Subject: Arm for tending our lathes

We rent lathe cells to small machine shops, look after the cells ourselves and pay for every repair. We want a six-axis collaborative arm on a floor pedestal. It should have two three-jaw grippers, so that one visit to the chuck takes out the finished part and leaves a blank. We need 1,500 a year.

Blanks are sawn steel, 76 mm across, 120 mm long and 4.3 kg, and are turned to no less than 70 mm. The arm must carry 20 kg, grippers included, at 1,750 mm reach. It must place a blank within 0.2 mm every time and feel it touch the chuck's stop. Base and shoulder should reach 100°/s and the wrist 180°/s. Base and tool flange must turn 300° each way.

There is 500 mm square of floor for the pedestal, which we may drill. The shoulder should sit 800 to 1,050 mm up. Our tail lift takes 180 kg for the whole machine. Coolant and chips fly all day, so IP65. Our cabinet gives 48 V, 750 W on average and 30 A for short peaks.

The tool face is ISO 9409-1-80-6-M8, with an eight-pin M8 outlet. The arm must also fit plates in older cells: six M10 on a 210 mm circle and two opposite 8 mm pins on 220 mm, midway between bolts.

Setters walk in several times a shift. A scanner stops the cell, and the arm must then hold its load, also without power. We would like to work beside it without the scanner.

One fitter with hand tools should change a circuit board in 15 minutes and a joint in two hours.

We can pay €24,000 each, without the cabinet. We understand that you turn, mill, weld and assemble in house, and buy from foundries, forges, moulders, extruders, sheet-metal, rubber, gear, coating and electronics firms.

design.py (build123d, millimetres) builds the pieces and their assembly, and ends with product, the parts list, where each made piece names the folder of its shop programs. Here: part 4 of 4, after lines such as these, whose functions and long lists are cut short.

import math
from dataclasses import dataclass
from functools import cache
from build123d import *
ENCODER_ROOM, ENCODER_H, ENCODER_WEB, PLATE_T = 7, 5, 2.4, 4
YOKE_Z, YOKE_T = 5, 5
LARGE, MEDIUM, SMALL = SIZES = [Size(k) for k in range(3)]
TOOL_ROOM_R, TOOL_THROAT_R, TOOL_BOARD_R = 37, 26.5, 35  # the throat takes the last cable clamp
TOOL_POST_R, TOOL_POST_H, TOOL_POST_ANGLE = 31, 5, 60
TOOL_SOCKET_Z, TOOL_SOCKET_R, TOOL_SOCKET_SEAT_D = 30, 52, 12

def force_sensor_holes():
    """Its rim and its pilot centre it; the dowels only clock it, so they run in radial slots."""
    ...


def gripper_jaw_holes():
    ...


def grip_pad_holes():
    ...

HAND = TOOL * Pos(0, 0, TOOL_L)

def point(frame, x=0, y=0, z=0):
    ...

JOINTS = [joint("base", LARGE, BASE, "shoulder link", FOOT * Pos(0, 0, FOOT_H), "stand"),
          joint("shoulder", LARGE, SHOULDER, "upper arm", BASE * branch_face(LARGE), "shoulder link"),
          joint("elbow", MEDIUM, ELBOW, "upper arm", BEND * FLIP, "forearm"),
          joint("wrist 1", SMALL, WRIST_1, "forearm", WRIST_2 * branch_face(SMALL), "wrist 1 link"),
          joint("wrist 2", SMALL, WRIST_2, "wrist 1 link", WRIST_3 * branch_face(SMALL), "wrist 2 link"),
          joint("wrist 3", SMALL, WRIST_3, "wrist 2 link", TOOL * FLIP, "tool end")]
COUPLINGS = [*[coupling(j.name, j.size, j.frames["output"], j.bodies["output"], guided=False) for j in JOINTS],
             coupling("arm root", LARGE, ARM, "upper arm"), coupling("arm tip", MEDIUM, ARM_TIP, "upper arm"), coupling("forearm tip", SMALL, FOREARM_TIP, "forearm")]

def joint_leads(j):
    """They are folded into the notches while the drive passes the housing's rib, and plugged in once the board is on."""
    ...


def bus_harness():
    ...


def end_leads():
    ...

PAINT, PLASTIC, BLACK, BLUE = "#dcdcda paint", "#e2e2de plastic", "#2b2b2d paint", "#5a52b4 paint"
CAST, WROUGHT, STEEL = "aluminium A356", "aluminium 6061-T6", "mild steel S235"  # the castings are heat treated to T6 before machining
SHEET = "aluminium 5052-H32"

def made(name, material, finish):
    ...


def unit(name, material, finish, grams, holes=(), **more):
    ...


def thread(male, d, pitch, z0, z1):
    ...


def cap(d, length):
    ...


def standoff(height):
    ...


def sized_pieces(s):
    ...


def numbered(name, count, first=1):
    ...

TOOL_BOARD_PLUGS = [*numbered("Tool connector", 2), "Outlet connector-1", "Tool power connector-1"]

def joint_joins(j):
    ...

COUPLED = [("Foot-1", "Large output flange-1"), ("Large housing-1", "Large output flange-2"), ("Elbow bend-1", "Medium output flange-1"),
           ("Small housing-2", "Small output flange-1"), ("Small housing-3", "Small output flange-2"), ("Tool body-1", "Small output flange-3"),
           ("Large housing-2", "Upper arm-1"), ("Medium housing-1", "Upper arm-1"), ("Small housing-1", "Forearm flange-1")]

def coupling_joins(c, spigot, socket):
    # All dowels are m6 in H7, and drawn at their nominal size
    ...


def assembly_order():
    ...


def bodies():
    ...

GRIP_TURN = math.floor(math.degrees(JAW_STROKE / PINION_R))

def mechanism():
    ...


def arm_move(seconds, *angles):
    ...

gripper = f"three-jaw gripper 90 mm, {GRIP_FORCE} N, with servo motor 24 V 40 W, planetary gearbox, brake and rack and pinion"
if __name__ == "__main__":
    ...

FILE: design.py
    product = {
        "name": "Six-axis collaborative arm for machine tending",
        "yearly": 1500,
        "pieces": {
            **sized_pieces(LARGE), **sized_pieces(MEDIUM), **sized_pieces(SMALL),
            **made("Floor plate", STEEL, BLACK), **made("Column", STEEL, BLACK), **made("Top plate", STEEL, BLACK), **made("Adapter plate", STEEL, BLACK),
            **made("Foot", CAST, PAINT), **made("Light ring", "PC", "#c4ccd4 plastic"), **made("Upper arm", CAST, PAINT), **made("Hose guide", "PC-ABS", PLASTIC),
            **made("Elbow bend", CAST, PAINT), **made("Forearm tube", WROUGHT, PAINT), **made("Forearm flange", WROUGHT, "aluminium"),
            **made("Tool body", WROUGHT, "aluminium"), **made("Tool flange", WROUGHT, "aluminium"), **made("Tool board", "FR4", "green plastic"),
            **made("Centring ring", WROUGHT, "aluminium"), **made("Bracket plate", WROUGHT, "aluminium"), **made("Side plate", WROUGHT, "aluminium"),
            **made("Finger", "aluminium 7075-T6", "#3d3884 anodised"), **made("Seam ring", "rubber NBR", "black rubber"),
            **made("Front yoke", SHEET, "aluminium"), **made("Yoke bar", WROUGHT, "aluminium"),
            **made("Arm grommet", "rubber NBR", "black rubber"), **made("Wrist grommet", "rubber NBR", "black rubber"),
            "Bar screw": cap(2.5, 10), "Yoke screw": cap(3, 8), "Yoke standoff": standoff(YOKE_Z),
            "Adapter screw": cap(12, 30), "Foot bolt": cap(10, 35), "Pad screw": cap(3, 8), "Read head screw": cap(2, 6), "Board screw": cap(3, 6),
            "Sensor screw": cap(4, 12), "Tool flange screw": cap(4, 16), "Tool board screw": cap(3, 5), "Bracket screw": cap(8, 16), "Side screw": cap(5, 20),
            "Gripper screw": cap(6, 60), "Finger screw": cap(5, 20), "Guide screw": {"bought": "ISO7380 M4x10"}, "Tube screw": {"bought": "ISO10642 M3x8"},
            "Foot pin": {"bought": "ISO2338 8x24"}, "Tool dowel": {"bought": "ISO2338 8x16"}, "Bracket dowel": {"bought": "ISO2338 5x10"},
            "Gripper dowel": {"bought": "ISO2338 5x10"}, "Rim dowel": {"bought": "ISO2338 4x10"}, "Hub dowel": {"bought": "ISO2338 5x12"},
            "Tool o-ring": {"bought": "ORING 91.3x1.5"}, "Wire seal": unit("two-way wire seal for a 5 mm hole", "silicone", "black rubber", 0.2),
            "Grip pad": unit("gripper pad 50 x 20 x 4 with pointed teeth, hardened, 2 x M3", "steel", "blackened steel", 28, grip_pad_holes()),
            "Foot washer": unit("washer ISO 7092, 10.5 x 18 x 1.6", "steel", "zinc steel", 2),
            "Board standoff": standoff(ENCODER_ROOM), "Tool standoff": standoff(TOOL_POST_H),
            "Read head": unit("absolute magnetic encoder read head, 3.3 V", "PA6", "#5a4034 plastic", 2),
            "Signal connector": unit("JST header and keyed plug", "PA6", "white plastic", 0.5),
            "Brake connector": unit("JST PH header and keyed plug, 2 poles, 2 A a pole", "PA6", "white plastic", 0.3),
            "Tool power connector": unit("XT30PW socket and keyed plug, 2 poles, 15 A, for 16 AWG", "PA6", "yellow plastic", 2.5),
            "Tool connector": unit("JST header and keyed plug", "PA6", "white plastic", 0.5),
            "Outlet connector": unit("JST PH header and keyed plug, 8 poles, 2 A a pole", "PA6", "white plastic", 1),
            "Base socket": unit("M23 panel socket, 4 poles of 30 A and 4 for signals", "brass", "blackened steel", 70, threads=[thread(True, 20, 1.5, 0, -10)]),
            "Light strip": unit("self-adhesive LED strip 48 V 3 W", "silicone", "white plastic", 12),
            "Force sensor": unit("six-axis force and torque sensor, reads to 200 N and 20 Nm, bears 2000 N and 200 Nm", "aluminium", "aluminium", 140, force_sensor_holes()),
            "Tool socket": unit("M8 panel socket, 8 pins", "brass", "chrome", 8, threads=[thread(True, 8, 1, 0, TOOL_ROOM_R - TOOL_SOCKET_R), thread(True, 8, 1, 3, 9)]),
            "Tool plug": unit("M8 splitter plug, 8 pins", "PA6", "black plastic", 10, threads=[thread(False, 8, 1, 3, 9.5)]),
            "Gripper body": unit(gripper, "aluminium", BLUE, 1000), "Gripper pinion": unit(gripper, "steel", "steel", 38),
            "Gripper jaw": unit(gripper, "steel", "#2f2c60 paint", 104, gripper_jaw_holes()),
            "Blank": unit("sawn steel blank 76 x 120", "steel", "#9fd8d2 paint", 4270, prop=True),
        },
        "bodies": bodies(),
        # The screws of the covers and hose guides come with a dry nylon patch all round, since liquid thread locker cracks their plastic
        # Every other screw is set with thread locker, which also shuts the through threads, and the foot is bedded on flange sealant
        "joins": [
            ["Column-1", "Floor plate-1", "weld"], ["Column-1", "Top plate-1", "weld"],  # MIG fillets
            ["Forearm tube-1", "Elbow bend-1", "glue"], ["Forearm tube-1", "Forearm flange-1", "glue"], ["Light strip-1", "Foot-1", "glue"],
            ["Light ring-1", "Foot-1", "glue"], ["Wire seal-1", "Foot-1", "press"], ["Seam ring-1", "Forearm tube-1", "press"],
            *[[pin, "Tool flange-1", "press"] for pin in ("Tool dowel-1", *numbered("Hub dowel", 2))],
            *[[pin, "Tool body-1", "press"] for pin in numbered("Rim dowel", 2)],
            *[[pin, "Adapter plate-1", "press"] for pin in numbered("Foot pin", 2)],
            *[[pin, "Side plate-1", "press"] for pin in numbered("Bracket dowel", 2) + numbered("Gripper dowel", 2, 3)],
            *[[pin, "Bracket plate-1", "press"] for pin in numbered("Gripper dowel", 2)],
            *[[plug, "Tool board-1", "solder"] for plug in TOOL_BOARD_PLUGS],
            *[pair for j in JOINTS for pair in joint_joins(j)],
            *[pair for c, flanges in zip(COUPLINGS, COUPLED) for pair in coupling_joins(c, *flanges)],
        ],
        **mechanism(),
        "tools": [{"on": "Tool flange-1", "at": point(HAND), "payload_kg": 20}],  # the 20 kg include the hand, which leaves 16 kg for the work
        # Rails: 48 V, 30 A from the control box at the foot's socket, red and black from board to board; a fuse of 15 A on the elbow's board
        #   guards the wrists, and one of 2 A the tool. The controller shares out the 1440 W, 750 W in the mean: full torque and full speed don't come together.
        #   3.3 V, 0.15 A (controller, encoders) is made from it on each board, and 24 V, 2 A on the tool board.
        #   Stop line A, 48 V, 0.2 A: the 12 V of each board's gate drivers. Stop line B, 48 V, 1.2 A: the brake coils.
        # Bus: the white cable holds the RS-485 pair and the two stop lines. A TVS array guards the pair at each socket.
        # Motors: the bridge of the joint's own board, by the yellow, green and blue leads; 40, 20 and 7 A rated, 42, 27 and 12 A at the gears' peak.
        #   At full speed their back EMF is 41, 43 and 36 V between lines, peak.
        # Brakes: two low-side switches in series on that board, by a thin red and black pair; they close without current.
        # Encoders: two SPI inputs on that board, by the grey flat cables.
        # Force sensor: the tool board's SPI input. Grippers: its 24 V output and two signal lines, by the M8 socket and the splitter;
        #   one moves at a time, and each holds on its brake.
        # Light ring: two more poles of the foot's socket. There is no fan.
        # The control box holds the mains, the fuses of the 48 V and the stop lines, and the braking resistor; the socket's shell earths the foot.
        # Stop button: on the pendant. The box's safety relay opens both stop lines, which the motors can't feed. Either line alone
        #   takes the 12 V from the gate drivers and closes the brakes, without a processor.
        "cables": [*bus_harness(), *[cable for j in JOINTS for cable in joint_leads(j)], *end_leads()],
        "order": assembly_order(),  # the wires are threaded at each coupling and plugged in before the covers go on
        "show": [
            arm_move(0.5, 9, 1, -4, 0, -5, -8),
            {"move": {"side grip": GRIP_TURN}, "seconds": 0.7},
            arm_move(0.9, 2, -42, 10, 38, 3, 0),
            arm_move(1.3, 114, 3, -31, -48, 49, -95),
            arm_move(0.4, 114, 7, -21, -34, 48, -95),
            {"move": {"side grip": 0}, "seconds": 0.7},
            arm_move(1, 110, -10, -7, 53, 3, 0),
            {"move": {"front grip": GRIP_TURN / 2}, "seconds": 0.35},
            {"move": {"front grip": 0}, "seconds": 0.35},
            arm_move(1.4, 0, 0, 0, 0, 0, 0),
        ],
        "stands": False,
        "mounted": ["Floor plate-1"],
        # The arm's 64 kg, with an estimated 91 kg of pedestal and 4 kg of hand
        "spec": {"grams": 159000, "volts": 48, "watts": 750, "ip": 65, "mates": [["Tool flange-1", "PCD 80"], ["Foot-1", "PCD 210"]]},
    }
